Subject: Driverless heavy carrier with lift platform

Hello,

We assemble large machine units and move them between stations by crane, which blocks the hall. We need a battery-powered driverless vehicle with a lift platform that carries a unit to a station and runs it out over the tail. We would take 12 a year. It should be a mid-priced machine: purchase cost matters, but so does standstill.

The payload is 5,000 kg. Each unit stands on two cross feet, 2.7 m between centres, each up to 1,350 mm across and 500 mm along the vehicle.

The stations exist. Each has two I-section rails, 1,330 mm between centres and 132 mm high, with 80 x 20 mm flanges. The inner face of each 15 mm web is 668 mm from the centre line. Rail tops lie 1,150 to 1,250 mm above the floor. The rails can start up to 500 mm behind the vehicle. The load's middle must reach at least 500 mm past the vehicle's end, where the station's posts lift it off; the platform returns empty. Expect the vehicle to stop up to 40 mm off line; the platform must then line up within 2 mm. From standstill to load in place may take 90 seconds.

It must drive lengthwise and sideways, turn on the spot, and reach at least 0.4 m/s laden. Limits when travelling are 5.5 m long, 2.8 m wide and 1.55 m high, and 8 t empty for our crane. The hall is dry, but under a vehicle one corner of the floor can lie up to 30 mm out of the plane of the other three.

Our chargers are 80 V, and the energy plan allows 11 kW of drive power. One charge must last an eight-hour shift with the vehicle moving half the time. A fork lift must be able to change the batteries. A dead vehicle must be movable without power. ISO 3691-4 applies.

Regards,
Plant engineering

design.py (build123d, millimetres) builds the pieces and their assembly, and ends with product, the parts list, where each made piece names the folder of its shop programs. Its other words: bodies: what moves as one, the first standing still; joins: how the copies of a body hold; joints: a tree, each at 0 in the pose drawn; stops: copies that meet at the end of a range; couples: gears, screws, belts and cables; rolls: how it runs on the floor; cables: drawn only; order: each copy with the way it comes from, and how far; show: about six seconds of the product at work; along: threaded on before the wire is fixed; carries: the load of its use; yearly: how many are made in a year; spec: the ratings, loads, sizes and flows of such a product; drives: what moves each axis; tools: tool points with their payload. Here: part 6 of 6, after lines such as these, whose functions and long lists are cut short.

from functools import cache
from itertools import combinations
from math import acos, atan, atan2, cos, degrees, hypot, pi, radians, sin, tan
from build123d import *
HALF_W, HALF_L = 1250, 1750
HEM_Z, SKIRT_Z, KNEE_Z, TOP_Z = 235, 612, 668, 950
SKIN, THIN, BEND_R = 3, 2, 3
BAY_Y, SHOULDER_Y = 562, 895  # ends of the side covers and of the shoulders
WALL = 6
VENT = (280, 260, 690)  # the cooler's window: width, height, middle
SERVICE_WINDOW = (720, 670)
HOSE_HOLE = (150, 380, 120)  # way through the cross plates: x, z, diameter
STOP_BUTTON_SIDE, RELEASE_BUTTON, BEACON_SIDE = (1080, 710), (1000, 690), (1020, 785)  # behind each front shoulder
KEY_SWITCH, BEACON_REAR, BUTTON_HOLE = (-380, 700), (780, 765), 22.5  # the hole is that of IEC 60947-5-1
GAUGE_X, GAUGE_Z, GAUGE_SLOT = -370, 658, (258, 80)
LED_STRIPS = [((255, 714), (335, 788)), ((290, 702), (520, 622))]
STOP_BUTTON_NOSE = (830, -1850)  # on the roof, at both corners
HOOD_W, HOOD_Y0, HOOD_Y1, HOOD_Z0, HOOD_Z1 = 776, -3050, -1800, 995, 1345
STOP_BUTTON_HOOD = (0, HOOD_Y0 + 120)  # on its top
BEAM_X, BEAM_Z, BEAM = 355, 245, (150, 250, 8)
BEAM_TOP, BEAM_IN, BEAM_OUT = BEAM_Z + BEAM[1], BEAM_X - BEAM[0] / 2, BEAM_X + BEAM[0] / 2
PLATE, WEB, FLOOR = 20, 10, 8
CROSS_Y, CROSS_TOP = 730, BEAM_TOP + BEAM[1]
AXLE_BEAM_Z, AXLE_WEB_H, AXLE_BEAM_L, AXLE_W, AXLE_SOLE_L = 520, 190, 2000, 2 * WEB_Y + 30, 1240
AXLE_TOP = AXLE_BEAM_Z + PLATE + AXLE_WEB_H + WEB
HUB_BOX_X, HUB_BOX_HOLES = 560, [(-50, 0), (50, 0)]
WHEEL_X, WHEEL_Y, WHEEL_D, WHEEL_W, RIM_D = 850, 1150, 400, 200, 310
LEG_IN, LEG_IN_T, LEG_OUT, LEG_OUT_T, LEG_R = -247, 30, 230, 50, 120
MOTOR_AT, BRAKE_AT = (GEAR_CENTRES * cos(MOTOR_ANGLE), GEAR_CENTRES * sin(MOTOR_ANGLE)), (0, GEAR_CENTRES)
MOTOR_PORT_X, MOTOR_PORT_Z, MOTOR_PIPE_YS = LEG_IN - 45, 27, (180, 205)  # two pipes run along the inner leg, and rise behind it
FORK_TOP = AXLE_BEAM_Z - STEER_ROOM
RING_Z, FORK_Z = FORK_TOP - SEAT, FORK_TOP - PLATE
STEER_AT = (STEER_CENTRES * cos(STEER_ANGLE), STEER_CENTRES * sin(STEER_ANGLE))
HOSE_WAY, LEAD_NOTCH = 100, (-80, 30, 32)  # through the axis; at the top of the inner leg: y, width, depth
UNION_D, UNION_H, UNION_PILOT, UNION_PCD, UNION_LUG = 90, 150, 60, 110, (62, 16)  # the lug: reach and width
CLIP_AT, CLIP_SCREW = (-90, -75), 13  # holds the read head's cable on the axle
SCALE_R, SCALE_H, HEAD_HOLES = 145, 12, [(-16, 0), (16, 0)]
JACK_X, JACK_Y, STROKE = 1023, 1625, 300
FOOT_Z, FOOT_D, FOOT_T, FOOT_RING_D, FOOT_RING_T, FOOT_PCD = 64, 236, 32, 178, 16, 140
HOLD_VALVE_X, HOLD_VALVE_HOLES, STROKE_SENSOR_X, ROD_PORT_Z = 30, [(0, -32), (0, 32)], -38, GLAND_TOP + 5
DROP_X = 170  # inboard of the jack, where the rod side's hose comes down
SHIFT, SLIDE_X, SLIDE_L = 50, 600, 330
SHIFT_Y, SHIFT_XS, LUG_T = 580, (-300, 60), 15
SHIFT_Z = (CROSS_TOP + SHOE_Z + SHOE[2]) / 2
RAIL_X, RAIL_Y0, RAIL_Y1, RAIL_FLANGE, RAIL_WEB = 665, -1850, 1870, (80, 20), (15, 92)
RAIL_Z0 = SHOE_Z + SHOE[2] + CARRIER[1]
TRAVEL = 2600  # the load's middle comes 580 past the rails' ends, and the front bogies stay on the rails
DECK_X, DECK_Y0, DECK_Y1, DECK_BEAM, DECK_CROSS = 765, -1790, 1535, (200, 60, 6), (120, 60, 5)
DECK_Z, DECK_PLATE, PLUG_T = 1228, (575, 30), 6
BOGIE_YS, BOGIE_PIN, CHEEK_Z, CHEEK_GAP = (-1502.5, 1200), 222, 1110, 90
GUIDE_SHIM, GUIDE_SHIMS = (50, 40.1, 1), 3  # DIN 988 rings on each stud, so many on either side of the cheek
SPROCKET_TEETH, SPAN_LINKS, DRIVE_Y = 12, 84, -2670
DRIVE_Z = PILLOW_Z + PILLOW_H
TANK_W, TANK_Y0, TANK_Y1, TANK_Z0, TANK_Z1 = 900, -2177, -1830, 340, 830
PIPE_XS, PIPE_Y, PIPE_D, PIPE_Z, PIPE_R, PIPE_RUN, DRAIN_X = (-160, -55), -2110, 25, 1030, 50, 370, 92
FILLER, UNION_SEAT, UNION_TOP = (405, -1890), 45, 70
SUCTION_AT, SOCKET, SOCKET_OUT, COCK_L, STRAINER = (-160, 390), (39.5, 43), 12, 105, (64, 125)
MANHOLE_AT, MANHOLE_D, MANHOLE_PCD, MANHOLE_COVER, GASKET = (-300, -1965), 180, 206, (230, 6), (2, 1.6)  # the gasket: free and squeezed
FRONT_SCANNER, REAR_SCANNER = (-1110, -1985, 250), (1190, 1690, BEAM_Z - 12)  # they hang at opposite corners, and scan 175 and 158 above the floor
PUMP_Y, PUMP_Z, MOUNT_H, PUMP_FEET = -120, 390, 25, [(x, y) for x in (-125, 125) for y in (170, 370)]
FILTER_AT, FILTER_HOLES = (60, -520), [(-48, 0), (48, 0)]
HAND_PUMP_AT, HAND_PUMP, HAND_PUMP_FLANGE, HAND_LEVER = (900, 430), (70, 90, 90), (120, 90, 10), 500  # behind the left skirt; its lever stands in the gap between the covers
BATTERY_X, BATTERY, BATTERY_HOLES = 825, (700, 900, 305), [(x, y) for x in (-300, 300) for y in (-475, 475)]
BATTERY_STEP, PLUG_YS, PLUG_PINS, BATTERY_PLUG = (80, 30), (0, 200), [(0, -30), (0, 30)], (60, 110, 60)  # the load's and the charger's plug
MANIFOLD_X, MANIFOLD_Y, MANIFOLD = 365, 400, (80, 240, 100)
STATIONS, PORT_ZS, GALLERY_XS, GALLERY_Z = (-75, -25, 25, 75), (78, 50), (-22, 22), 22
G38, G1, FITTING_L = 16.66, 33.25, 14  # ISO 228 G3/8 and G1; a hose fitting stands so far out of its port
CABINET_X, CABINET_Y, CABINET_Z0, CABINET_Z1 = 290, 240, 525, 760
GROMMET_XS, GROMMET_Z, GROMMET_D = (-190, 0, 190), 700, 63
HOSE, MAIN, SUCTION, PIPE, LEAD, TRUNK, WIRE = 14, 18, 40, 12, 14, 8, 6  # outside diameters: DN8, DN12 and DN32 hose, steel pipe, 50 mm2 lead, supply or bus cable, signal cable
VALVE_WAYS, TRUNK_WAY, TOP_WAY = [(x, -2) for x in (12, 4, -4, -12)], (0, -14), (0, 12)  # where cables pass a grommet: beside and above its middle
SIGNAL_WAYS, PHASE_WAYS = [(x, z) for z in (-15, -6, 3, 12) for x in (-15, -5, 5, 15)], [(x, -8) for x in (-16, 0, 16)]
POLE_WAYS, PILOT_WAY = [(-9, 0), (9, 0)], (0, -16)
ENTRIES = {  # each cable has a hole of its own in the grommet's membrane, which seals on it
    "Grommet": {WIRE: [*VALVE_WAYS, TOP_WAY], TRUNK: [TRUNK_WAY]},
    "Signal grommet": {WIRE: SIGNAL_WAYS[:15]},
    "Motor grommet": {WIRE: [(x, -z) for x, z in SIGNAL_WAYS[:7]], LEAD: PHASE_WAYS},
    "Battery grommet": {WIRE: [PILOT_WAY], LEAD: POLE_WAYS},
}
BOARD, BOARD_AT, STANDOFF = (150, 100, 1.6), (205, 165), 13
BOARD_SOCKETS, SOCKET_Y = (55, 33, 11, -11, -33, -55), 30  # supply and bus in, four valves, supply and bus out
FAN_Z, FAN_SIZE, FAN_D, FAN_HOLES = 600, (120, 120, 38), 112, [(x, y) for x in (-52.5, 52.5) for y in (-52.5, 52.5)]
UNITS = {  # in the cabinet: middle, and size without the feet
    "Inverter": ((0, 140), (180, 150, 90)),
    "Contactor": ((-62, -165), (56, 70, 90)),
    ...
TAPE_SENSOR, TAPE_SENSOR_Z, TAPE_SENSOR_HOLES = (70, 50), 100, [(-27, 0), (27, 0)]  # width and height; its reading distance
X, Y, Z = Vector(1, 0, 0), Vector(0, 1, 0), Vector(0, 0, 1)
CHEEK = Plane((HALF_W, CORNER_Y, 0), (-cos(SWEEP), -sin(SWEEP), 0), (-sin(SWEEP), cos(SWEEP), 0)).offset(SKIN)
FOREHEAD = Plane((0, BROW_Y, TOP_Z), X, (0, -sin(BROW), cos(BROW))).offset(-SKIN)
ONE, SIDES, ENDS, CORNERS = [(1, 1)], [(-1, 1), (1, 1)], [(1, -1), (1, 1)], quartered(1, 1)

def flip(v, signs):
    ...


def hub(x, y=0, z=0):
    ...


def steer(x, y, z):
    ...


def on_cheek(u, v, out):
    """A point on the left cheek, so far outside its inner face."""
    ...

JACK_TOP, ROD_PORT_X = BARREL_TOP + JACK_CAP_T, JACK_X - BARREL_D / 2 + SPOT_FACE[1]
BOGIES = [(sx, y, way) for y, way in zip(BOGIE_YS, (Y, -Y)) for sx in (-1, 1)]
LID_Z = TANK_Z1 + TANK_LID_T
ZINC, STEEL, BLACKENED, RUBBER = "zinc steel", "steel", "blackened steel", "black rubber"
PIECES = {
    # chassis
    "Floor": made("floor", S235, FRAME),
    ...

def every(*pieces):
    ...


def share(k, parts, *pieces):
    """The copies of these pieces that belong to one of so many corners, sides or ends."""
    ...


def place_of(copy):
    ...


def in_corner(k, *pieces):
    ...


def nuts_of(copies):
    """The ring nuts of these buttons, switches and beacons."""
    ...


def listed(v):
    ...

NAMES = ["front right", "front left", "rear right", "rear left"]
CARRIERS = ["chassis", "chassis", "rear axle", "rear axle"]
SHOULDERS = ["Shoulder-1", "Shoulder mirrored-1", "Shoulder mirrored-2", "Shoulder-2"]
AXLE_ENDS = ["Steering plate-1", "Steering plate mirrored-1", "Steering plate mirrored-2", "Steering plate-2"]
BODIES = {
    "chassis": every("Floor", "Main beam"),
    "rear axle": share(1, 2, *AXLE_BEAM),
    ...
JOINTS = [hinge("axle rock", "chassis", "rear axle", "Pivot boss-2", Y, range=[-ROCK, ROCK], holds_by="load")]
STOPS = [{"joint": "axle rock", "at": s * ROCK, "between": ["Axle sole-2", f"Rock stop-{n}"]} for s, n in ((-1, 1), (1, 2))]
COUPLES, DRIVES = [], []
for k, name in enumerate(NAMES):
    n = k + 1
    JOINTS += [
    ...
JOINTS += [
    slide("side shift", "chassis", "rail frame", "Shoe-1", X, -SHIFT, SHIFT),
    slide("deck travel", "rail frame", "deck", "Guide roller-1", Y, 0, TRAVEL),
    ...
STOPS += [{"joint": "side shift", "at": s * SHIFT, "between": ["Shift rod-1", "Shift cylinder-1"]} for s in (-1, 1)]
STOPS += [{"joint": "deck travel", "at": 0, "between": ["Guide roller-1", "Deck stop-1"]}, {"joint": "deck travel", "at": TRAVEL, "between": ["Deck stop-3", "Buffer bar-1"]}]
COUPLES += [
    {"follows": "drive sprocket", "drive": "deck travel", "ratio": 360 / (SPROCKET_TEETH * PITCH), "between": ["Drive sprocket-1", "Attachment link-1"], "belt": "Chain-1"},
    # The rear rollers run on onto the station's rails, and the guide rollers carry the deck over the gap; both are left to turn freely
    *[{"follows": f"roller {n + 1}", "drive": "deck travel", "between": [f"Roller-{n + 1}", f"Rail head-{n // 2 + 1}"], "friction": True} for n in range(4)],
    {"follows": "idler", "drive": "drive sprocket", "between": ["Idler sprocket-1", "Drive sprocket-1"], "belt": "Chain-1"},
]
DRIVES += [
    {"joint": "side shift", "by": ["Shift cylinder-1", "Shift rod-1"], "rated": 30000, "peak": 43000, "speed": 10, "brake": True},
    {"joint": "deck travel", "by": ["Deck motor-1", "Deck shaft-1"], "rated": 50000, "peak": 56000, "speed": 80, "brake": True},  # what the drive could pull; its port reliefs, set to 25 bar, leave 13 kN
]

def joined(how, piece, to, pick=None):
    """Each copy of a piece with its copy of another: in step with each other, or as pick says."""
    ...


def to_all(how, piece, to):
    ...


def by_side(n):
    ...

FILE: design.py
# Socket screws are of class 12.9, hexagon bolts of 8.8; all that have no lock nut are set with threadlocker, which has no join here
# The axle caps' screws take 60 N m. The rod bush closes by 0.06 as it is pressed in, and then runs with 0.06 on the chromed rod; the bought bushes are drawn as pressed in.
JOINS = [
    # MAG fillet welds of the chassis
    *to_all("weld", "Floor", "Main beam"), *to_all("weld", "Pivot plate", "Main beam"), *to_all("weld", "Cross beam", "Main beam"),
    *joined("weld", "Jack beam web", "Jack beam sole"), *joined("weld", "Jack beam web", "Jack beam top"), *joined("weld", "End wall", "Jack beam top"), *joined("weld", "Tow eye", "Jack beam web", lambda n: 3),
    *[[f"Jack beam web-{n}", beam, "weld"] for n in (1, 3) for beam in every("Main beam")],
    *joined("weld", "Cross beam plug", "Cross beam"), *joined("weld", "Pedestal", "Cross beam"), *joined("weld", "Fixed lug", "Cross beam"), *joined("weld", "Axle packer", "Main beam"), *joined("weld", "Rock stop", "Main beam"),
    *joined("weld", "Rest post", "Jack beam top"), *joined("weld", "Rest cap", "Rest post"), *joined("weld", "Battery guide", "Floor"), *joined("weld", "Sensor post", "Floor"), *joined("weld", "Sensor plate", "Sensor post"),
    ["Scanner tab-1", "End wall-1", "weld"], ["Rear scanner tab-1", "End wall-2", "weld"], ["Rear scanner tab-1", "Jack beam sole-2", "weld"],
    *joined("weld", "Bay wall", "Floor"), *joined("weld", "Bay wall", "Main beam", by_side), *joined("weld", "Bay wall", "Sill", by_side), *to_all("weld", "Sill", "End wall"),
    *joined("weld", "Front shoulder wall", "Sill"), *joined("weld", "Rear shoulder wall", "Sill"),
    *[[f"Cleat-{3 * k + n + 1}", wall, "weld"] for k in range(4) for n, wall in enumerate((f"Bay wall-{k + 1}", every("Front shoulder wall", "Rear shoulder wall")[k], f"End wall-{k // 2 + 1}"))],
    *[[f"Skirt tab-{2 * k + n + 1}", wall, "weld"] for k in range(4) for n, wall in enumerate((f"Bay wall-{k + 1}", f"End wall-{k // 2 + 1}"))], *joined("weld", "Bay tab", "Bay wall"),
    *joined("weld", "Nose cleat", "End wall", lambda n: 0), *[[tab, to, "weld"] for tab, to in zip(every("Nose tab"), ("End wall-1", "Sill-1", "End wall-1", "Sill-2"))],
    # axle beams, forks, hubs and jack barrels
    *joined("weld", "Axle web", "Axle sole"), *joined("weld", "Axle web", "Axle top"), *joined("weld", "Axle web", "Pivot boss"),
    *[[plate, to, "weld"] for k, plate in enumerate(AXLE_ENDS) for to in share(k // 2, 2, "Axle sole", "Axle web") + share(k, 4, "Steer stop")],
    *joined("press", "Pivot bush", "Pivot boss"),
    *joined("weld", "Inner leg", "Fork plate"), *joined("weld", "Outer leg", "Fork plate"), *joined("weld", "Steer lug", "Fork plate"), *joined("weld", "Guard back", "Guard"),
    *joined("weld", "Hub disc", "Hub sleeve"), *joined("weld", "Hub disc", "Rim"), *joined("weld", "Gear flange", "Hub sleeve"),  # 8 mm fillets on the sleeve; on the rim a single-bevel butt weld under a 2.5 mm fillet
    *joined("glue", "Tyre", "Rim"), *joined("press", "Bearing cup", "Hub sleeve"), *joined("press", "Hub seal", "Hub sleeve"),
    *joined("weld", "Jack flange", "Barrel"), *joined("weld", "Jack cap", "Barrel"), *joined("press", "Rod bush", "Gland"), *joined("press", "Wiper", "Gland"),
    # rail frame and deck
    *joined("weld", "Shoe", "Carrier"), *joined("weld", "Moving lug", "Carrier"), *to_all("weld", "Rail foot", "Carrier"), *to_all("weld", "Rail foot", "Tie"),
    *joined("weld", "Rail web", "Rail foot"), *joined("weld", "Rail web", "Rail head"), *joined("weld", "Riser", "Head beam"),
    *[[riser, to, "weld"] for riser, to in zip(every("Riser"), ["Tie-1", *every("Carrier")] * 2)], *joined("weld", "Buffer bar", "Tie", lambda n: 1), *joined("weld", "Guard post", "Idler bed"),
    *joined("weld", "Carrier plug", "Carrier"), *joined("weld", "Tie plug", "Tie"), *joined("weld", "Rest shoe", "Tie"), *to_all("weld", "Drive plate", "Head beam"), *to_all("weld", "Idler bed", "Head beam"),
    ["Pillow riser-1", "Head beam-1", "weld"], ["Tip pad-1", "Head beam-2", "weld"], *joined("weld", "Slipper arm", "Head beam", lambda n: 0), *joined("weld", "Tension lug", "Idler bed"), *joined("weld", "Idler cheek", "Idler slider"),
    *joined("press", "Idler bush", "Idler sprocket"), *joined("press", "Roller bush", "Roller"),
    *joined("press", "Pillow ring", "Deck shaft"),  # a sliding fit locked by the ring's own set screws
    *joined("weld", "Deck plug", "Deck beam", by_side), *to_all("weld", "Deck plate", "Deck beam"), *to_all("weld", "Rear cross tube", "Deck beam"),
    *[[tube, f"{to}-{n + 1}", "weld"] for n, tube in enumerate(every("Short cross tube", "Long cross tube")) for to in ("Deck beam", "Cross tube plug")], *[[tube, "Deck plate-1", "weld"] for tube in every("Short cross tube", "Long cross tube")],
    ["Drawbar-1", "Deck plate-1", "weld"], *joined("weld", "Anchor web", "Drawbar"), *joined("weld", "Anchor web", "Chain anchor"),  # the drawbar by a double-V butt weld, ground flush
    *joined("weld", "Chain guard", "Chain guard mirrored"), *joined("weld", "Chain guard end", "Chain guard"), *joined("weld", "Chain guard end", "Chain guard mirrored"),
    *joined("weld", "Outer cheek", "Deck beam", by_side), *joined("weld", "Inner cheek", "Deck beam", by_side),
    *joined("weld", "Hook boss", "Outer cheek"), *joined("weld", "Hook plate", "Hook boss"),
    # tank and cabinet
    *joined("weld", "Tank end", "Tank trough"), *joined("weld", "Tank front", "Tank trough"), *joined("weld", "Tank lid", "Tank trough"),
    *joined("weld", "Tank end", "Tank front"), *joined("weld", "Tank end", "Tank lid"), *joined("weld", "Tank lid", "Tank front"),  # every seam of the tank is continuous and oil-tight
    *joined("weld", "Suction socket", "Tank trough"), *joined("weld", "Drain pad", "Tank trough"), *joined("weld", "Gauge pad", "Tank front"), *joined("weld", "Dip pipe", "Tank lid"),
    *[[f"Return pipe-{n}", f"Tank union-{n}", "crimp"] for n in (1, 2)],  # the union's cutting ring bites into the pipe
    *joined("weld", "Cabinet side", "Cabinet tray"), *joined("press", "Standoff", "Cabinet tray"), *joined("press", "Unit nut", "Cabinet tray"),
    *joined("press", "Lid nut", "Cabinet side", by_side), *joined("press", "Fan nut", "Cabinet tray"), *joined("glue", "Lid seal", "Cabinet lid"),
    *joined("press", "Battery plug", "Battery"),  # held by its sprung contacts and pulled by hand
    *[join for name, wall in zip(ENTRIES, ["Cabinet tray"] * 3 + ["Cabinet side"]) for join in joined("snap", name, wall)],
    *[join for ring, plate in (("Pivot plate", "Pivot plate"), ("Web", "Jack beam web"), ("Axle", "Axle top")) for join in joined("snap", f"{ring} grommet", plate)],
    *joined("snap", "Wall grommet", "End wall", lambda n: 0),
    # covers: TIG seams, flush studs, glazing and inserts bonded with polyurethane, and self-adhesive LED strips
    *joined("press", "Skirt stud", "Skirt"), *joined("weld", "Hem strip", "Skirt"), *joined("weld", "Tower end", "Tower cap"), *joined("weld", "Tower end", "Tower wall"),
    *[[end, SHOULDERS[n // 2], "weld"] for n, end in enumerate(every("Tower end"))],
    *joined("weld", "Nose roof", "Nose"), *joined("weld", "Brow", "Nose"), *joined("weld", "Brow", "Nose roof"), *joined("weld", "Chin", "Nose"), *joined("weld", "Hood front", "Hood"),
    *joined("glue", "Black panel", "Nose"), *joined("glue", "Lamp lens", "Nose"), *joined("glue", "Chevron", "Lamp lens"), *joined("glue", "Insert", "Nose"), *joined("press", "Lamp stud", "Nose"),
    *joined("glue", "Short LED strip", "Lamp back"), *joined("glue", "Long LED strip", "Lamp back"),
]


# ---------------------------------------------------------------- order of assembly


def put(copies, way=None, travel=300):
    return [{"put": list(copies), **({"from": listed(way), "travel": travel} if way else {})}]


def axial(copies, travel=120, sign=1):
    """Each copy comes along its own z; those that come the same way share a step."""
    ways = {}
    for copy in copies:
        ways.setdefault(tuple(listed(place_of(copy).z_axis.direction * sign)), []).append(copy)
    return [step for way, together in ways.items() for step in put(together, Vector(way), travel)]


def unit(name, steps, way, travel):
    """Built on the bench, then put in as one."""
    return [{"group": name, "steps": steps}, *put([f"@{name}"], way, travel)]


def geared(name, case, shaft, stem, way, k):
    """A motor or brake with its pinion."""
    c = lambda *pieces: share(k, 4, *pieces)
    return unit(f"{NAMES[k]} {name}", put(c(case, shaft)) + axial(c(f"{stem} pinion"), 70) + axial(c(f"{stem} washer"), 30) + axial(c(f"{stem} pinion screw"), 45), way, 150)


def in_panel(*copies):
    return axial(copies, 60) + axial(nuts_of(copies), 60)


def axle_beam(k):
    c = lambda *pieces: share(k, 2, *pieces)
    return (put(c("Axle sole")) + put(c("Steering plate", "Steering plate mirrored"), Z) + put(c("Steer stop"), -Z) + put(c("Axle web"), Z) + put(c("Pivot boss"), Y) + put(c("Axle top"), Z) + axial(c("Pivot bush"))
            + put(c("Read head"), -Z) + axial(c("Read head screw")) + put(c("Junction box", "Cable clip", "Axle grommet"), Z) + axial(c("Junction screw", "Clip screw")))


def wheel_module(k):
    c, out = lambda *pieces: share(k, 4, *pieces), X * CORNERS[k][0]
    wheel = put(c("Hub sleeve")) + put(c("Rim"), out, 400) + put(c("Hub disc")[:1], -out) + put(c("Hub disc")[1:], out) + put(c("Gear flange"), -out)
    wheel += put(c("Tyre"), out, 400)  # cast in place on the rim
    for end in (0, 1):
        wheel += axial([c("Bearing cup")[end], c("Bearing cone")[end]], 80, -1) + ([] if end else put(c("Cone spacer"), out, 400))
    wheel += axial(c("Hub seal"), 40, -1) + axial(c("Axle spacer"), 40, -1) + put(c("Wheel gear"), -out, 80) + axial(c("Gear screw"))
    return (put(c("Fork plate")) + put(c("Inner leg", "Outer leg"), -Z) + put(c("Steer lug"), Z) + put(c("Steer scale"), Z) + put(c("Union rotor", "Union housing"), Z) + axial(c("Scale screw", "Union screw"))
            + put(c("Slewing gear ring", "Slewing inner ring"), Z) + axial(c("Fork bolt")) + unit(f"{NAMES[k]} wheel", wheel, -Z, 450)
            + put(c("Axle"), out, 520) + axial(c("Axle cap")) + axial(c("Cap screw"))
            + geared("motor", "Wheel motor", "Motor shaft", "Drive", -out, k) + axial(c("Motor screw"), 60)
            + geared("brake", "Brake", "Brake shaft", "Brake", -out, k) + axial(c("Brake screw")) + axial(c("Wheel encoder")) + axial(c("Encoder screw"))
            + unit(f"{NAMES[k]} guard", put(c("Guard")) + put(c("Guard back"), out), -Z, 400) + axial(c("Guard screw")))


def jack(k):
    c = lambda *pieces: share(k, 4, *pieces)
    gland = put(c("Gland")) + put(c("Rod seal"), Z, 120) + put(c("Rod bush"), Z, 100) + put(c("Wiper"), -Z, 40) + put(c("Gland ring"), Z, 40)
    ram = put(c("Rod")) + put(c("Rod ring"), Z, 30) + put(c("Piston"), Z) + axial(c("Piston screw"), 140) + put(c("Piston seal"), Z, 80)
    ram += [{"put": c("Guide strip"), "in_place": "wound"}]
    return (put(c("Barrel")) + put(c("Jack flange"), -Z) + put(c("Jack cap"), Z) + unit(f"{NAMES[k]} piston and rod", ram, -Z, 550) + unit(f"{NAMES[k]} gland", gland, -Z, 200) + axial(c("Gland screw"))
            + put(c("Holding valve"), Z) + axial(c("Holding valve screw")) + axial(c("Stroke sensor")))


def foot(k):
    c = lambda *pieces: share(k, 4, *pieces)
    return (put(c("Foot lid"), -Z) + put(c("Foot stud"), -Z) + axial(c("Stud screw")) + put(c("Foot ring"), -Z) + put(c("Foot"), -Z) + axial(c("Foot screw"))
            + axial(c("Grease nipple"), 60))


def chassis():
    steps = put(every("Floor")) + put(every("Main beam"), Z) + put(every("Pivot plate"), Z, 500)
    for k, way in enumerate((-Y, Y)):
        steps += unit(f"jack beam {k + 1}", put(share(k, 2, "Jack beam sole")) + put(share(k, 2, "Jack beam web"), Z) + put(share(k, 2, "Jack beam top"), Z), way, 300)
    steps += put(every("Tow eye"), Y) + put(every("Rest post", "Battery guide"), Z) + put(every("Rest cap"), Z) + put(every("Sensor post"), -Z, 100) + put(every("Sensor plate"), -Z, 100)
    steps += put(every("Cross beam"), Z) + axial(every("Cross beam plug")) + put(every("Pedestal", "Fixed lug", "Axle packer", "Rock stop"), Z) + put(every("Bay wall"), Z, 800) + put(["End wall-1"], -Y) + put(["End wall-2"], Y)
    for k, way in enumerate((-X, X)):
        steps += put([f"Sill-{k + 1}"], way) + [{"put": [f"{end} shoulder wall-{k + 1}" for end in ("Front", "Rear")], "path": [listed(-way * 110), listed(Z * 450)]}]
    return steps + put(every("Scanner tab"), -Y) + put(every("Rear scanner tab"), -Z, 100) + axial(every("Cleat", "Nose cleat", "Nose tab", "Skirt tab", "Bay tab"))


def rail_frame():
    steps = put(["Carrier-1"]) + put(every("Rail foot"), Z) + put(["Carrier-2", *every("Tie")], -Z) + put(every("Shoe", "Rest shoe", "Moving lug"), -Z) + put(every("Rail web"), Z) + put(every("Rail head"), Z)
    steps += put(every("Riser"), Z) + put(every("Head beam"), Z) + axial(every("Carrier plug", "Tie plug")) + put(every("Drive plate", "Idler bed"), Z) + put(every("Pillow riser", "Tension lug", "Slipper arm", "Guard post", "Buffer bar"), Z)
    steps += put(every("Tip pad"), -Z) + put(every("Slipper"), Z) + axial(every("Slipper sleeve"), 30) + axial(every("Slipper screw"))
    return steps + axial(share(0, 2, "Deck stop"), 100, -1) + axial(share(0, 2, "Stop screw"))


def chain_drive():
    motor = put(every("Deck motor", "Deck shaft")) + axial(every("Drive sprocket"), 260) + axial(every("Sprocket set screw"), 40) + put(every("Pillow block", "Pillow ring"), -X)
    idler = put(every("Idler slider")) + put(every("Idler cheek"), Z) + unit("idler sprocket", put(every("Idler sprocket")) + axial(every("Idler bush")), Z, 200)
    idler += axial(every("Idler pin"), 160) + axial(every("Idler washer")) + axial(every("Idler screw"))
    # The gear motor is bolted down first; the self-aligning pillow block then hangs on its shaft, and is shimmed where it stands
    return (unit("deck motor", motor, Z, 300) + axial(every("Deck motor bolt")) + [step for shim in every("Pillow shim") for step in put([shim], -X, 100)]
            + axial(every("Pillow washer")) + axial(every("Pillow screw")) + unit("idler", idler, Z, 300) + axial(every("Slider washer"))
            + [step for k in (0, 1) for step in unit(f"tensioner {k + 1}", put(share(k, 2, "Tension screw")) + put(share(k, 2, "Tension nut"), Y, 90), -Y, 70)])


def deck():
    steps = put(["Deck plate-1"]) + put(every("Deck beam"), -Z) + put(["Deck plate-2"], Z) + axial(every("Deck plug")) + put(every("Drawbar"), -Y) + put(every("Anchor web"), -X) + put(every("Chain anchor"), -Z)
    steps += put(every("Rear cross tube", "Short cross tube", "Long cross tube"), -Z) + put(every("Cross tube plug"), -Z) + put(every("Outer cheek", "Inner cheek"), -Z) + axial(every("Hook boss")) + axial(every("Hook plate"))
    for k in range(8):
        steps += unit(f"roller {k + 1}", put(share(k, 8, "Roller")) + axial(share(k, 8, "Roller bush")), -Z, 260)
    steps += axial(every("Roller pin"), 160) + axial(every("Pin washer")) + axial(every("Pin screw"))
    # The painted rails and cheeks are measured across, and each stud's shims shared out to suit
    for k, (sx, _, _) in enumerate(BOGIES):
        shims = [step for shim in share(k, 4, "Guide shim") for step in axial([shim], 40, -1)]
        steps += unit(f"guide roller {k + 1}", put(share(k, 4, "Guide stud", "Guide roller")) + shims[:GUIDE_SHIMS], X * sx, 120) + shims[GUIDE_SHIMS:]
    return steps + axial(every("Guide washer")) + axial(every("Guide screw")) + put(every("Hook block"), -Z) + axial(every("Hook screw"))


def tank():
    return (put(every("Tank trough")) + put(every("Tank front"), -Y) + put(every("Gauge pad"), Z, 400) + put(["Tank end-1"], -X) + put(["Tank end-2"], X)
            + unit("tank lid", put(every("Tank lid")) + put(every("Dip pipe"), -Z), Z, 450) + axial(every("Suction socket", "Drain pad"))
            + [{"put": every("Strainer"), "path": [listed(-Y * 65), listed(X * (MANHOLE_AT[0] - SUCTION_AT[0])), listed(Z * 550)]}]
            + axial(every("Level gauge", "Filler", "Tank union", "Drain plug", "Suction cock", "Manhole gasket")) + axial(every("Gauge screw", "Manhole cover")) + axial(every("Manhole screw")))


def cabinet():
    return (put(every("Cabinet tray")) + put(["Cabinet side-1"], -X) + put(["Cabinet side-2"], X) + put(every("Standoff", "Unit nut", "Lid nut"), -Z, 30) + axial(every(*ENTRIES, "Fan nut"), 30)
            + put(every(*UNITS, "Driver board"), Z) + axial(every("Unit screw", "Board screw", "Cabinet fan", "Outlet filter")) + axial(every("Fan screw", "Outlet screw")))

def nose():
    steps = put(every("Nose")) + put(every("Chin"), -Z) + put(every("Nose roof"), Z) + put(every("Brow"), FOREHEAD.z_dir) + axial(every("Lamp stud"), 30, -1) + put(every("Black panel"), -Y)
    for k, signs in enumerate(SIDES):
        c, out = lambda *pieces: share(k, 2, *pieces), flip(-CHEEK.z_dir, signs)
        steps += put(c("Lamp lens", "Insert"), out) + put(c("Chevron"), out)
        steps += unit(f"lamp {k + 1}", put(c("Lamp back")) + put(c("Short LED strip", "Long LED strip"), out), -out, 60) + axial(c("Lamp nut"), 40)
    return steps + in_panel("Stop button-5", "Stop button-6")


# A weldment is finished and painted before anything is screwed, pressed or snapped to it.
ORDER = chassis() + axial(every("Pivot plate grommet", "Web grommet"), 70) + axial(every("Wall grommet"), 40)
for k in range(2):
    ORDER += unit(f"axle beam {k + 1}", axle_beam(k), Z, 500) + axial(share(k, 2, "Pivot pin"), 310) + axial(share(k, 2, "Pivot screw"))
for k, name in enumerate(NAMES):
    ORDER += unit(f"{name} module", wheel_module(k), -Z, 600) + axial(share(k, 4, "Ring bolt"))
    ORDER += geared("steering motor", "Steering motor", "Steering shaft", "Steer", Z, k) + axial(share(k, 4, "Steering motor screw"))
    ORDER += unit(f"{name} jack", jack(k), -Z, 700) + axial(share(k, 4, "Jack bolt")) + foot(k)
    ORDER += [{"put": share(k, 4, "Jack fitting"), "path": [listed(X * CORNERS[k][0] * (JACK_X - DROP_X + 2 - ROD_PORT_X)), listed(Z * 750)]}]
ORDER += axial(every("Tape sensor", "Scanner", "Rubber mount", "Oil filter"), 80) + axial(every("Tape sensor screw", "Scanner screw", "Filter screw"), 80)
ORDER += unit("pump set", put(every("Pump motor")) + put(every("Pump"), -Y) + axial(every("Pump screw"), 50), Z, 500) + axial(every("Pump motor screw"), 40)
for k in range(4):
    ORDER += unit(f"manifold {k + 1}", put(share(k, 4, "Manifold")) + axial(in_corner(k, "Port fitting", "Port plug"), 30), Z, 300) + axial(share(k, 4, "Manifold screw"), 150)
    ORDER += put(share(k, 4, "Valve"), Z) + axial(share(k, 4, "Valve screw"))
ORDER += put(every("Oil cooler"), Z, 500) + axial(every("Cooler screw"), 40) + unit("tank", tank(), -Y, 300) + axial(every("Tank screw"))
lid = put(every("Cabinet lid")) + put(every("Lid seal"), -Z, 40)
ORDER += unit("cabinet", cabinet(), Z, 400) + axial(every("Cabinet screw")) + unit("cabinet lid", lid, Z, 300) + axial(every("Lid screw"))
ORDER += in_panel("Stop button-1", "Stop button-2", "Beacon-1", "Beacon-2", *every("Release button")) + put(every("Hand pump"), Z, 600) + axial(every("Hand pump screw"), 40)
ORDER += unit("rear cover", put(every("Rear cover")) + in_panel("Stop button-3", "Stop button-4", "Beacon-3", "Beacon-4", "Key switch-1") + axial(every("Charge socket")) + axial(every("Socket nut")), Y, 200)
ORDER += axial(every("Rear screw")) + unit("nose", nose(), -Y, 700) + axial(every("Nose screw")) + put(every("Return pipe"), Z)
ORDER += put(every("Slide shim", "Rest shim"), Z) + put(every("Slide pad", "Rest pad"), Z) + axial(every("Pad screw", "Rest screw"))
for k in range(2):
    ORDER += put(share(k, 2, "Shift cylinder", "Shift rod"), Z) + axial(share(k, 2, "Fixed eye bolt")) + axial(share(k, 2, "Fixed eye nut"), 40)
ORDER += unit("rail frame", rail_frame(), Z, 500) + axial(every("Rod eye bolt")) + axial(every("Rod eye nut"), 40) + put(every("Gib"), Z, 100) + axial(every("Gib screw"), 80)
ORDER += chain_drive() + put(every("Front guard"), Z, 400) + axial(every("Front guard washer"), 300) + axial(every("Front guard screw"), 300)  # the deck's anchor then slides in through it
ORDER += unit("deck", deck(), Y, 4300) + axial(share(1, 2, "Deck stop"), 100, -1) + axial(share(1, 2, "Stop screw"), 60)
ORDER += [{"put": every("Chain", "Attachment link"), "in_place": "threaded"}]  # laid round both sprockets and closed by a connecting link
ORDER += axial(every("Anchor screw"), 55) + axial(every("Slider screw"), 250)  # the take-up is locked once the chain is taut
ORDER += unit("chain guard", put(every("Chain guard")) + put(every("Chain guard mirrored"), -X) + put(every("Chain guard end"), Y), Z, 400)
ORDER += axial(every("Chain guard washer"), 300) + axial(every("Chain guard screw"), 300)
ORDER += unit("hood", put(every("Hood")) + put(every("Hood front"), -Y) + in_panel("Stop button-7"), Z, 500) + axial(every("Hood screw"))
for k, way in enumerate((-X, X)):
    ORDER += put([f"Battery-{k + 1}"], way, 900) + axial(share(k, 2, "Battery screw"), 40) + put(share(k, 2, "Battery plug"), Z, 60)
    ORDER += put([f"Bay skirt-{k + 1}"], way, 100)
ORDER += axial(every("Bay skirt screw"))
for k, name in enumerate(NAMES):
    way, nuts = X * CORNERS[k][0], share(k, 4, "Skirt nut")
    ORDER += unit(f"{name} skirt", put([f"Skirt-{k + 1}"]) + put([f"Hem strip-{k + 1}"], way, 30) + axial(share(k, 4, "Skirt stud"), 30, -1), way, 100) + axial(nuts[:2], 25)
    # The lower nuts are reached from the wheel well
    ORDER += [{"put": [nut], "path": [listed(-way * 40), listed(Y * (s * CORNERS[k][1])), listed(-Z * 220)]} for nut, s in zip(nuts[2:], (260, -260))]
for k, shoulder in enumerate(SHOULDERS):
    ORDER += unit(f"{NAMES[k]} shoulder", put([shoulder]) + put(share(k, 4, "Tower end"), Z) + put(share(k, 4, "Tower wall"), Z) + put(share(k, 4, "Tower cap"), Z), Z, 600)
ORDER += put(every("Side cover"), Z, 500) + axial(every("Lip screw", "Slope screw"))



PORT_X, PORT_YS, PORT_HEIGHTS = MANIFOLD_X - MANIFOLD[0] / 2 - FITTING_L, [MANIFOLD_Y + y for y in STATIONS], [BEAM_TOP + z for z in PORT_ZS]
LANE_XS, LANE_ZS = (240, 260), (380, 400, 420, 440)  # along the main beam: by port, and by station
DECK_LANE_XS = (255, 235)  # the deck motor's hoses ride on the rail frame, clear of the return and drain hoses at full side shift
DRAIN_BOW = (240, -2130, 1110)  # the drain hose bows out under the hood to the motor's flank: its slack for the side shift
GALLERIES, RING_MAIN_Z = [MANIFOLD_X + x for x in GALLERY_XS], BEAM_TOP + GALLERY_Z
BOARD_TOP, LOOM_Z, OVER_CARRIER = CABINET_Z0 - SKIN + STANDOFF + BOARD[2], AXLE_TOP + 35, RAIL_Z0 + 25
LOOP_X = -510  # the front scanner's spare cable hangs below the hem
BRAKE_PIPE = (360, DRIVE_Y - 75, DRIVE_Z + 125)  # the top corner of the pipe that releases the deck motor's brake
OVER_BEAM, OVER_AXLE, TOP_WAY_Z = CROSS_TOP + 25, 850, GROMMET_Z + TOP_WAY[1]
PLUG_X, PLUG_TOP = BATTERY_X + (BATTERY_STEP[0] - BATTERY[0]) / 2, BEAM_Z + BATTERY[2] - BATTERY_STEP[1] + BATTERY_PLUG[2]
BUTTON_BACK, SOCKET_BACK = HALF_L + SKIN - 45, HALF_L + SKIN - 60


def cable(d, way, signs=(1, 1), finish=RUBBER):
    """From corner to corner, with bends of 3.6 d; the name of a body holds for the corners after it."""
    body, corners = "chassis", []
    for item in way:
        if isinstance(item, str):
            body = item
        else:
            corners.append((body, flip(item, signs)))
    ways = [(b - a).normalized() for (_, a), (_, b) in zip(corners, corners[1:])]
    through = [(*corners[0], ways[0])]
    for (body, corner), into, out in zip(corners[1:], ways, ways[1:]):
        half = radians(into.get_angle(out) / 2)
        reach = 3.6 * d * tan(half)
        through.append((body, corner - into * reach, into))
        if half > 0.4:
            through.append((body, corner + (out - into).normalized() * reach * tan(half / 2), (into + out).normalized()))
        if half > 0.001:
            through.append((body, corner + out * reach, out))
    through.append((*corners[-1], ways[-1]))
    return {"d": d, "finish": finish, "through": [[body, listed(point), listed(way)] for body, point, way in through]}


def port(station, k):
    """Out of port A or B of a manifold and down into its lane."""
    y, x = PORT_YS[station], LANE_XS[k]
    return [(PORT_X, y, PORT_HEIGHTS[k]), (x, y, PORT_HEIGHTS[k]), (x, y, LANE_ZS[station])]


def terminal(name, dx=0, dy=0, z=GROMMET_Z):
    """Up from a terminal on top of a unit in the cabinet."""
    (x, y), size = UNITS[name]
    return [(x + dx, y + dy, CABINET_Z0 + size[2]), (x + dx, y + dy, z)]


def socket(n, z=GROMMET_Z):
    """Up from one of the six sockets of a driver board."""
    x = BOARD_AT[0] + BOARD_SOCKETS[n]
    return [(x, BOARD_AT[1] + SOCKET_Y, BOARD_TOP + 12), (x, BOARD_AT[1] + SOCKET_Y, z - 120), (x, BOARD_AT[1] - 20, z - 50), (x, BOARD_AT[1] - 20, z)]


def corner_lines(k):
    signs, carrier, fork = CORNERS[k], CARRIERS[k], f"{NAMES[k]} fork"
    under, union_top, box_end = FORK_Z - 28, FORK_TOP + UNION_H, HUB_BOX_X + HUB_BOX_HOLES[1][0] + 8
    from_rotor = lambda x, y, z: [steer(x * f, y * f, z) for f in (UNION_PILOT / 2 / hypot(x, y), 1)]
    _, motor_y, motor_z = hub(0, MOTOR_AT[0] + 58, MOTOR_AT[1])
    leg, box_z, valve_x, lines = WHEEL_X + LEG_IN, AXLE_TOP + 9, JACK_X - HOLD_VALVE_X - 30, []
    (steer_x, steer_y, _), trunk_z = steer(STEER_AT[0] - 54, STEER_AT[1], 0), GROMMET_Z + TRUNK_WAY[1]
    for n, (x, s) in enumerate(zip(LANE_XS, (1, -1))):
        y, rise, port_z, steer_z = WHEEL_Y + 10 * s, MOTOR_PIPE_YS[n], motor_z + MOTOR_PORT_Z * s, AXLE_BEAM_Z + PLATE + 328 + 11 * s
        lines.append((HOSE, [*port(3, n), (x, 860, LANE_ZS[3]), (x, 860, LOOM_Z), carrier, (x, y, LOOM_Z), (WHEEL_X + 15, y, LOOM_Z), (WHEEL_X + 15, y, union_top)]))
        lines.append((PIPE, [fork, *from_rotor(-125 - 65 * s, rise, under), steer(MOTOR_PORT_X, rise, under), steer(MOTOR_PORT_X, rise, port_z), (WHEEL_X + MOTOR_PORT_X, motor_y, port_z)]))
        lines.append((HOSE, [*port(2, n), (x, 885, LANE_ZS[2]), (x - 50, 885, 640), (x - 50, 885, LOOM_Z + 20), carrier, (x - 50, steer_y + 10 * s, LOOM_Z + 20),
                             (640, steer_y + 10 * s, LOOM_Z + 20), (840, steer_y, steer_z), (steer_x, steer_y, steer_z)]))
        lines.append((HOSE, [*port(1, n), (x, 800, LANE_ZS[1]), (x - 75, 960, LANE_ZS[1] + 10), (x - 75, 1400, LANE_ZS[1] + 10), (x - 75, 1400, 530), (x - 75, JACK_Y - 25 + 10 * s, 530),
                             (700, JACK_Y - 25 + 10 * s, 530), (840, JACK_Y - 25 + 10 * s, JACK_TOP + 22), (valve_x, JACK_Y - 25 + 10 * s, JACK_TOP + 22)]))
    lines += [
        (HOSE, [(valve_x, JACK_Y + 25, JACK_TOP + 22), (JACK_X - DROP_X, JACK_Y + 25, JACK_TOP + 22), (JACK_X - DROP_X, JACK_Y, 560), (JACK_X - DROP_X, JACK_Y, ROD_PORT_Z), (ROD_PORT_X - FITTING_L, JACK_Y, ROD_PORT_Z)]),
        (8, [fork, (leg - 65, motor_y - 10, motor_z + 42), (leg - 65, motor_y - 10, motor_z + 110), (leg - 65, WHEEL_Y, motor_z + 110), hub(LEG_IN - 65, 0, BRAKE_AT[1] - 56)]),
        (WIRE, [carrier, (box_end, WHEEL_Y, box_z), (WHEEL_X - 90, WHEEL_Y, box_z), (WHEEL_X - 15, WHEEL_Y + 25, box_z + 10), (WHEEL_X - 15, WHEEL_Y + 25, union_top)]),
        (WIRE, [fork, *from_rotor(LEG_IN + 70, LEAD_NOTCH[0], under + 10), steer(LEG_IN - 30, LEAD_NOTCH[0], under + 10), steer(LEG_IN - 98, -20, under + 10), hub(LEG_IN - 98, -8, BRAKE_AT[1] + 20)]),
        (WIRE, [carrier, (box_end, WHEEL_Y - 16, box_z), (box_end + 50, WHEEL_Y - 16, box_z), *[steer(CLIP_AT[0] + dx, CLIP_AT[1], box_z) for dx in (-35, 35)],
                steer(0, -SCALE_R, box_z + 10), steer(0, -SCALE_R, AXLE_BEAM_Z)]),
        (WIRE, [carrier, (box_end, WHEEL_Y + 16, box_z), (box_end + 60, WHEEL_Y + 16, box_z), "chassis", (box_end + 60, JACK_Y - 80, box_z), (JACK_X - 120, JACK_Y, JACK_TOP + 88),
                (JACK_X - STROKE_SENSOR_X, JACK_Y, JACK_TOP + 88), (JACK_X - STROKE_SENSOR_X, JACK_Y, JACK_TOP + 62)]),
        (TRUNK, [*socket(5, trunk_z), (GROMMET_XS[2], 215, trunk_z), (GROMMET_XS[2], 540, trunk_z), (215, 560, LANE_ZS[3] + 20), (215, 835, LANE_ZS[3] + 20), (300, 835, 620), (300, 835, box_z),
                 carrier, (300, WHEEL_Y - 40, box_z), (2 * HUB_BOX_X - box_end - 50, WHEEL_Y, box_z), (2 * HUB_BOX_X - box_end, WHEEL_Y, box_z)]),
    ]
    for n, (y, (dx, dz)) in enumerate(zip(PORT_YS, VALVE_WAYS)):
        x, z = GROMMET_XS[2] + dx, GROMMET_Z + dz
        lines.append((WIRE, [*socket(n + 1, z), (x, 215, z), (x, y, z), (MANIFOLD_X - 100, y, z - 35), (MANIFOLD_X - 70, y, z - 35)]))
    return [cable(d, way, signs) for d, way in lines]


def oil_circuit():
    """Tank, pump, filter, the ring main through the four manifolds, and the consumers of their first stations."""
    end, (px, tx), (fx, fy), z = MANIFOLD_Y + MANIFOLD[1] / 2 + FITTING_L, GALLERIES, FILTER_AT, RING_MAIN_Z
    hx, hz, head, pump, motor = *HOSE_HOLE[:2], BEAM_Z + 40, PUMP_Y - 200, (70, DRIVE_Y + 328, DRIVE_Z + 5)
    bx, by, bz = BRAKE_PIPE
    lines = [
        cable(SUCTION, [(SUCTION_AT[0], TANK_Y1 + SKIN + SOCKET_OUT + COCK_L, SUCTION_AT[1]), (SUCTION_AT[0], -1680, SUCTION_AT[1]), (15 - hx, -1550, hz - 10), (15 - hx, -620, hz - 10), (-30, -400, hz - 10), (-30, pump, hz - 10)]),
        cable(MAIN, [(35, pump, hz - 30), (35, pump - 40, hz - 30), (fx, fy + 70, head), (fx, fy + 35, head)]),
        cable(24, [(DRAIN_X, PIPE_Y, LID_Z + UNION_TOP), (DRAIN_X, PIPE_Y, LID_Z + UNION_TOP + 65), DRAIN_BOW,
                   "rail frame", (DRAIN_BOW[0], motor[1] - 100, motor[2]), (motor[0] + 52, motor[1] - 100, motor[2])]),
        cable(PIPE, ["rail frame", (195, by, DRIVE_Z - 60), (bx, by, DRIVE_Z - 60), BRAKE_PIPE, (bx, by + 210, bz), (motor[0], by + 210, bz), (motor[0], by + 210, motor[2] + 65)], finish=ZINC),
    ]
    for s, _ in SIDES:
        lines += [cable(16, [(x, end - 2 * MANIFOLD_Y, z), (x, 2 * MANIFOLD_Y - end, z)], (s, 1), ZINC) for x in GALLERIES]
        lines.append(cable(MAIN, [(fx + 15 * s, fy - 35, head), (fx + 15 * s, fy - 115, head), (fx + 15 * s, -600, z), (s * px, -600, z), (s * px, -end, z)]))
    # One side's oil returns straight from its front end, the other's from its rear end by way of the cooler
    low, cooler = hz - 25, lambda x, s: [(x, 1440, hz - 25), (x - 45, 1440, VENT[2] + 90 * s), (x - 35, HALF_L - 200, VENT[2] + 115 * s), (x - 35, HALF_L - WALL - 65, VENT[2] + 115 * s)]
    starts = [[(-tx, -end, z), (-tx, -628, z), (-200, -628, z), (-110, -660, 450)], [*cooler(hx + 28, -1)[::-1], (hx + 28, -640, low), (110, -780, 450)]]
    for (s, _), start, pipe in zip(SIDES, starts, PIPE_XS):
        lines.append(cable(MAIN, [*start, (s * 110, -920, 450), (s * 110, -920, OVER_CARRIER), (pipe, -1560, OVER_CARRIER), (pipe, -1690, PIPE_Z), (pipe, PIPE_Y + PIPE_RUN, PIPE_Z)]))
    lines.append(cable(MAIN, [(tx, end, z), (tx, 628, z), (hx, 628, z), (hx, 628, low), *cooler(hx, 1)]))
    lines.append(cable(16, [(px, end, z), (px, 595, z), (-px, 595, z), (-px, end, z)], finish=ZINC))
    # The hand pump draws from the main pump's inlet and feeds the filter's, behind the main pump's check valve
    for y, x, to in ((-BAY_Y - 55, 198, (fx + 38, fy + 15, head + 15)), (-BAY_Y - 75, 140, (60, pump + 30, hz - 30))):
        lines.append(cable(HOSE, [(HAND_PUMP_AT[0] - HAND_PUMP[0] / 2, y, HAND_PUMP_AT[1]), (720, y, HAND_PUMP_AT[1]), (500, y, BEAM_TOP + 60), (x, y, BEAM_TOP + 60), (x, y, to[2]), (x, *to[1:]), to]))
    for n, (z, s) in enumerate(zip(PORT_HEIGHTS, (1, -1))):
        y, x, lane = PORT_YS[0], 110 + 20 * s, DECK_LANE_XS[n]
        lines += [cable(HOSE, [(PORT_X, y, z), (x, y, z), (x, y, SHIFT_Z), (x, SHIFT_Y - 31, SHIFT_Z)], (-1, sy)) for sy in (-1, 1)]
        lines.append(cable(HOSE, [(PORT_X, -y, z), (x, -y, z), (x, -y, 800), (lane, -y, OVER_CARRIER), "rail frame", (lane, -CROSS_Y, OVER_CARRIER), (lane, motor[1] + 400, OVER_CARRIER),
                                  (motor[0] + 20 * s, motor[1] + 250, motor[2]), (motor[0] + 20 * s, motor[1], motor[2])]))
    return lines


def aft(x, z=OVER_AXLE):
    """Toward the tail: between the cross beam and its carrier, and over the axle's hoses."""
    return [(x, 630, OVER_BEAM), (x, 900, OVER_BEAM), (x, 1000, z)]


def pack_leads(s):
    """From one pack: its load plug to the cabinet and the key switch, its charge plug to the socket."""
    (key_x, key_z), x, z, lines = KEY_SWITCH, s * PLUG_X, GROMMET_Z, []
    high, pilot_z = OVER_AXLE + 15 - 15 * s, z + PILOT_WAY[1]

    def to_socket(lane, dx, dz):
        over = [(s * 385 + lane, 1380 - lane, high), (lane - key_x, 1380 - lane, high)] * (s < 0)
        return [*aft(s * 385 + lane, high), *over, (lane - key_x, 1495 - 15 * s, high), (dx - key_x, 1610 - 5 * s, key_z + dz), (dx - key_x, SOCKET_BACK, key_z + dz)]

    ends = (terminal("Main fuse", 25, 18 * s, z + 35), terminal("Inverter", 65 * s, -50, z - 15))
    for (way, _), (_, pin), end, finish in zip(POLE_WAYS, PLUG_PINS, ends, ("red rubber", RUBBER)):
        y = s * (PLUG_YS[1] + pin)
        lines.append(cable(LEAD, [(x, pin, PLUG_TOP), (x, pin, z), (s * 370, way, z), (s * 230, way, z), *end[::-1]], finish=finish))
        lines.append(cable(LEAD, [(x, y, PLUG_TOP), (x, y, OVER_BEAM), (s * 385 + way, y + 200, OVER_BEAM), *to_socket(way, way, -9 * s)], finish=finish))
    y, beside = s * PLUG_YS[1], x + 20 * s
    over = [(s * 355, 1430, OVER_AXLE), (key_x + 25, 1430, OVER_AXLE)] * (s > 0)
    return lines + [cable(WIRE, way) for way in (
        [(x, 0, PLUG_TOP), (x, 0, pilot_z), (s * 260, 0, pilot_z), *terminal("Vehicle controller", 10 * s, 8, pilot_z)[::-1]],
        [(beside, 0, PLUG_TOP), (beside, 0, z + 35), (s * 355, 150, z + 35), (s * 355, 520, z + 35), *aft(s * 355), *over, (key_x + 15 + 10 * s, 1500, OVER_AXLE), (key_x + 5 * s, 1620, key_z + 4), (key_x + 5 * s, BUTTON_BACK, key_z + 4)],
        [(beside, y, PLUG_TOP), (beside, y, OVER_BEAM), (beside, y + 60, OVER_BEAM), (s * 407, y + 260, OVER_BEAM), *to_socket(22 * s, 19 * s, 0)],
    )]


def power_leads():
    z, lines = GROMMET_Z, [line for s, _ in SIDES for line in pack_leads(s)]
    lines.append(cable(WIRE, [*terminal("Vehicle controller", 55, 75, FAN_Z + 30), (0, 190, FAN_Z + 45), (0, CABINET_Y + SKIN, FAN_Z + 45)]))
    lines.append(cable(LEAD, [*terminal("Main fuse", -25, 0, z - 33), *terminal("Contactor", -15, -15, z - 33)[::-1]], finish="red rubber"))
    lines.append(cable(LEAD, [*terminal("Contactor", 12, 20, z + 45), *terminal("Inverter", -25, -50, z + 45)[::-1]], finish="red rubber"))
    for dx, dz in PHASE_WAYS:
        lines.append(cable(LEAD, [*terminal("Inverter", dx, -15, z + dz), (dx, PUMP_Y + 440, z + dz), (dx, PUMP_Y + 440, PUMP_Z + 122)], finish="orange rubber"))
    links = [  # diameter, depth under the grommets, and both terminals
        (TRUNK, 85, "Main fuse", 45, 25, "Converter", 50, -30), (TRUNK, 55, "Inverter", 20, -55, "Converter", 20, 20), (TRUNK, 55, "Converter", 50, 0, "Safety controller", -50, 0),
        (WIRE, 55, "Converter", -50, 0, "Vehicle controller", 50, 0), (WIRE, 55, "Safety controller", -50, 40, "Inverter", 70, 20), (WIRE, 55, "Vehicle controller", 50, 60, "Inverter", -70, 20),
        (WIRE, 55, "Vehicle controller", 50, -60, "Safety controller", -30, -25),
        (WIRE, 55, "Safety controller", -50, -40, "Contactor", 15, 0), (WIRE, 63, "Safety controller", -35, -50, "Contactor", 20, -28),  # its coil and its mirror contact
        (WIRE, 100, "Main fuse", -10, 20, "Precharge unit", 10, 5), (WIRE, 63, "Precharge unit", -30, 5, "Contactor", 20, 27), (WIRE, 63, "Safety controller", -60, -20, "Precharge unit", 30, 5),
    ]
    lines += [cable(d, [*terminal(*link[:3], z - depth), *terminal(*link[3:], z - depth)[::-1]]) for d, depth, *link in links]
    for sx, sy in CORNERS:
        plug = [flip((*socket(0)[0][:2], h), (sx, sy)) for h in (socket(0)[0][2], z - 42)]
        lines.append(cable(TRUNK, [*plug, *terminal("Safety controller", 15 * sx, 45 * sy, z - 42)[::-1]]))
    return lines


def signal_lines():
    """To the safety devices, lamps and sensors at both ends; most pass their end's middle grommet, by its way n, and the holes in the cross plates."""
    (hx, hz, _), (key_x, key_z), top_x = HOSE_HOLE, KEY_SWITCH, GROMMET_XS[2]

    def leave(name, sy, n, to):
        x, z = -sy * SIGNAL_WAYS[n][0], GROMMET_Z - sy * SIGNAL_WAYS[n][1]
        return [*terminal(name, 2.4 * x, sy * (18 + 11 * (n // 4)), z), (x, sy * (195 + x * UNITS[name][0][0] / 300), z), (x, sy * to, z)]

    def out(name, sy, n, to):
        """Down, and under the cross beam in a lane of its own."""
        x, y = -sy * 7 * (4 * (n % 4) + n // 4 - 7.5) - 36, 555 + sy * (15 - 10 * (n // 4))
        return [*leave(name, sy, n, y), (x, sy * y, 470), (x, sy * to, 470)]

    def along(name, sy, n, sx, to):
        x, z = sx * (hx - 38 + 7 * (n % 3)), hz + 15 + 7 * (n // 3)
        return [*out(name, sy, n, 840), (x, sy * 970, z), (x, sy * to, z)]

    safety, control, lines = "Safety controller", "Vehicle controller", []
    for n, (s, _) in enumerate(SIDES):
        for k, (name, way, (x, z)) in enumerate(((safety, 8 + 2 * n, RELEASE_BUTTON), (safety, 9 + 2 * n, STOP_BUTTON_SIDE), (control, 12 + n, BEACON_SIDE))):
            start, lane = out(name, -1, way, 822), 700 + 10 * k
            lines.append([*start, (start[-1][0], -822, lane), (s * 700, -822, lane), (s * 760, -985, lane), (s * 920, -985, z), (s * x, -985, z), (s * x, -SHOULDER_Y - 45, z)])
        for name, way, y, (x, z) in ((safety, 3 - 3 * n, 1480, SERVICE_WINDOW), (control, 6 - 2 * n, 1470, BEACON_REAR)):
            lines.append([*along(name, 1, way, s, y), (s * 100, y, z), (s * x, 1560, z), (s * x, BUTTON_BACK, z)])
        (a, _), (b, _) = LED_STRIPS
        lamp = lambda p, depth: flip(on_cheek(*p, -depth), (s, 1))
        lines.append([*along(control, -1, 3 * n, s, 1790), (s * 240, -1790, 860), (s * 700, -1790, 860), lamp(b, 60), lamp(b, 0)])
        lines.append([lamp(LED_STRIPS[1][1], 0), lamp(LED_STRIPS[1][1], 30), lamp(a, 30), lamp(a, 0)])
        x, y = STOP_BUTTON_NOSE
        lines.append([*along(safety, -1, 4 + 3 * n, s, 1778), (s * 240, -1778, 872), (s * x, -1778, 872), (s * x, y, 872), (s * x, y, TOP_Z - 45)])
    lines += [
        [*along(safety, -1, 2, 1, 1790), (hx - 24, -1790, 310), (LOOP_X + 60, -1790, 310), (LOOP_X, -1790, 192), (LOOP_X - 60, -1790, 310), (*FRONT_SCANNER[:2], 310), FRONT_SCANNER],
        [*along(control, -1, 1, -1, 1805), (-120, -1805, 870), (GAUGE_X, TANK_Y0 - 17, 860), (GAUGE_X, TANK_Y0 - 17, GAUGE_Z + 120)],
        [*out(control, -1, 5, 700), (0, -700, BEAM_Z + 22), (hx, -700, BEAM_Z + 22), (hx, 0, BEAM_Z + 22), (0, 0, BEAM_Z + 22), (0, 0, TAPE_SENSOR_Z + TAPE_SENSOR[1])],
        [*leave(control, -1, 6, -FILTER_AT[1]), (*FILTER_AT, 560), (*FILTER_AT, BEAM_Z + 215)],
        [*leave(control, -1, 14, 330), (60, -300, 850), (200, -300, OVER_CARRIER), "rail frame", (200, -CROSS_Y, OVER_CARRIER), (200, DRIVE_Y + 170, OVER_CARRIER),
         (200, DRIVE_Y + 170, DRIVE_Z), (285, DRIVE_Y + 120, DRIVE_Z), (285, DRIVE_Y, DRIVE_Z), (240, DRIVE_Y, DRIVE_Z)],
        [*terminal(safety, 0, -30, TOP_WAY_Z), (top_x, -300, TOP_WAY_Z), (215, -290, OVER_CARRIER), "rail frame", (215, -CROSS_Y, OVER_CARRIER), (215, HOOD_Y1 - 60, OVER_CARRIER), (215, HOOD_Y1 - 160, HOOD_Z1 - 15),
         (215, STOP_BUTTON_HOOD[1], HOOD_Z1 - 15), (80, STOP_BUTTON_HOOD[1], HOOD_Z1 - 80), (*STOP_BUTTON_HOOD, HOOD_Z1 - 80), (*STOP_BUTTON_HOOD, HOOD_Z1 - 45)],
        [*along(safety, 1, 1, 1, 1460), (hx - 24, 1460, 620), (720, 1545, 610), (900, 1725, 600), (REAR_SCANNER[0], 1725, 545), (*REAR_SCANNER[:2], 400), REAR_SCANNER],
        [*terminal(safety, 0, 30, TOP_WAY_Z), (top_x, 430, TOP_WAY_Z), (363, 520, TOP_WAY_Z), *aft(363), (363, 1100, OVER_AXLE), (340, 1300, OVER_AXLE - 30), (340, 1450, OVER_AXLE - 30),
         (-key_x, 1590, key_z - 19), (-key_x, SOCKET_BACK, key_z - 19)],
        [*along(control, 1, 2, -1, 1460), (-120, 1460, 600), (key_x, 1650, key_z - 5), (key_x, BUTTON_BACK, key_z - 5)],
        [*along(control, 1, 5, -1, 1420), (-60, 1420, VENT[2]), (0, 1560, VENT[2]), (0, HALF_L - WALL - 125, VENT[2])],
    ]
    for _, sy in ENDS:
        lines.append([*terminal(control, 0, sy * 70, TOP_WAY_Z), (-top_x, sy * 440, TOP_WAY_Z), (-top_x - 30, sy * 490, SHIFT_Z), (-top_x - 30, sy * (SHIFT_Y - 31), SHIFT_Z)])
    return [cable(WIRE, way) for way in lines]

# Supply rails
#   Key loop, 80 V, 20 mA: each pack's BMS lives on the pack's own cells and feeds a fused loop: its load plug's pilot contacts -> a 2-core cable -> its own
#   pole of the key switch and back. With the loop closed it closes the load contactor, and the converter starts. With the key off or the plugs pulled the cabinet is dead.
#   80 V, 250 A: each pack -> its load contactor and plug -> 50 mm2 leads -> its own 200 A fuse; both -> 250 A fuse -> contactor -> inverter -> three phases to
#   the pump motor (11 kW, 160 A). A BMS closes onto a live pair of leads only when they lie within 1 V of its cells, so that less than 50 A flows between the packs.
#   Precharge, 3.6 A: 5 A fuse -> relay and 22 ohm -> the contactor's output, 0.5 s before each start. The contactor closes when the inverter reports 95% of 80 V.
#   Charging, 160 A, with the key on or off: rear socket -> a pair of 50 mm2 leads and a pilot cable to each pack's charge plug. The charger's own 24 V on the pilot
#   wakes each BMS, even of a flat pack, which closes its charge contactor and sets the charger's current by CAN: the emptier pack first, the other when they are level.
#   A third pilot cable goes to the safety controller, which keeps the drives off while a charger is plugged in.
#   24 V, 25 A: converter, fed from the 16 A fuse and the inverter's minus post -> both controllers, scanners, lamps, beacons, both fans, and the boards' logic and sensors (7.5 A).
#   No pole is on the frame.
#   24 V safe: safety controller -> a fused 5 A output and a 6-core cable to each driver board (3.2 A), and a 1 A output each to the contactor's coil, the precharge relay
#   and the inverter's torque-off input. The contactor's mirror contact comes back by a cable of its own: a welded contactor bars the next start.
#   On a board each valve has a 2 A fuse, the sensor trunk one of 1 A, and the logic one of 0.5 A.
#   Oil, 61 L/min up to 90 bar and 34 L/min at 160: tank -> strainer -> cock -> pump -> filter -> ring main P -> valves -> line T of each side -> return pipe -> dip pipe.
#   The left side's T passes the cooler, and the deck motor drains by its own hose. The inverter turns the pump just as fast as the open valves ask, so the
#   pressure follows the heaviest load: 55 bar in laden travel, which leaves 1.9 kW for the cooler. The filter's sensor limits it to 160 bar.
#   Flows at full speed: wheels 33 and steering 20 together; jacks 35, deck 25, side shift 2.4 L/min, one at a time.
#   Without power: the hand pump feeds the ring main, and a valve's knob sends its oil to a jack, wheel, steering or deck motor, whose brake and holding valve open as ever.
#   For towing by the rear eyes, each wheel brake's release screws are turned in and each wheel motor's bypass screw is opened.
# Drivers and inputs
#   Each corner's driver board regulates the eight coils (0.8 A) of its manifold by four 3-core cables: station 4 the wheel motor, 3 the steering
#   motor, 2 the jack; station 1 the front and rear shift cylinder (right side) and the deck motor (front left); the rear left one is spare.
#   Each wheel brake is released by its motor's shuttle valve and closes when the valve centres; the cylinders have holding valves.
#   Wheel encoder (by the union's slip ring), steering read head and stroke sensor, all on CAN -> the axle's junction box -> trunk -> that corner's driver board -> safety controller.
#   Deck encoder, shift sensors, tape sensor, both BMS, level switch, filter sensor, the key's third pole, fans, lamps and four beacons: a cable each to the vehicle controller.
#   Seven stop buttons (hood, both corners of the nose, both flanks, two at the tail), two release buttons and two scanners: a two-channel cable each to the
#   safety controller, which drops the safe rail, and so the pump and all valves.
#   Each scanner watches one end and one flank; its field is switched by the wheels' speed and angle.
#   The scan planes rise with the jacks. Lifted more than 25, the vehicle comes down only while someone who has looked under it holds a release button on a flank,
#   where the field then leaves room to stand.
#   The beacons flash and sound, and the nose's lamps flash, from 2 s before any move until it ends.
#   The controller drives the wheels only with all feet up, and runs the deck out only with them down and the rails in line with a station's, onto which the rear bogies roll.
#   There the station's posts lift the load off the deck, and the deck comes home empty.
# Hoses end at the ports of the bought units and cables at their faces; nuts, clamps, small plugs and ties are left out
CABLES = [line for k in range(4) for line in corner_lines(k)] + oil_circuit() + power_leads() + signal_lines()

PAYLOAD = 5000
FLOWS = [  # the pressure and the tank gallery of a manifold
    {"of": "hydraulic oil", "bar": bar, "in": [x, MANIFOLD_Y - MANIFOLD[1] / 2 + 5, RING_MAIN_Z], "out": [x, MANIFOLD_Y + MANIFOLD[1] / 2 - 5, RING_MAIN_Z], "bore": 10}
    for x, bar in zip(GALLERIES, (160, 5))
]

product = {
    "name": "Heavy-duty AGV with rail deck",
    "yearly": 12,
    "pieces": PIECES,
    "bodies": BODIES,
    "joins": JOINS,
    "joints": JOINTS,
    "stops": STOPS,
    "couples": COUPLES,
    "drives": DRIVES,
    "rolls": {"along": [0, -1, 0], "wheels": [[f"{name} wheel", f"Tyre-{k + 1}"] for k, name in enumerate(NAMES)]},
    "tools": [{"on": "Deck plate-1", "at": [0, sum(BOGIE_YS) / 2, DECK_Z + DECK_BEAM[1] + DECK_PLATE[1]], "payload_kg": PAYLOAD}],
    "carries": [{"on": every("Deck plate"), "newtons": PAYLOAD * 9.81}],
    "cables": CABLES,
    "order": ORDER,
    "show": [
        {"move": {"roll": 900}, "seconds": 1.2},
        {"move": {f"{name} steering": 90 * sx * sy for name, (sx, sy) in zip(NAMES, CORNERS)}, "seconds": 1},
        {"move": {f"{name} jack": FOOT_Z for name in NAMES}, "seconds": 0.7},
        {"move": {"side shift": SHIFT}, "seconds": 0.6},
        {"move": {"deck travel": TRAVEL}, "seconds": 1.5},
        {"move": {"deck travel": 0, "side shift": 0}, "seconds": 1},
        {"move": {f"{name} {joint}": 0 for name in NAMES for joint in ("jack", "steering")}, "seconds": 0.8},
    ],
    "spec": {"grams": 6_000_000, "size": [2 * HALF_W, RAIL_Y1 - HOOD_Y0, HOOD_Z1], "volts": 80, "watts": 11000, "flows": FLOWS},
}
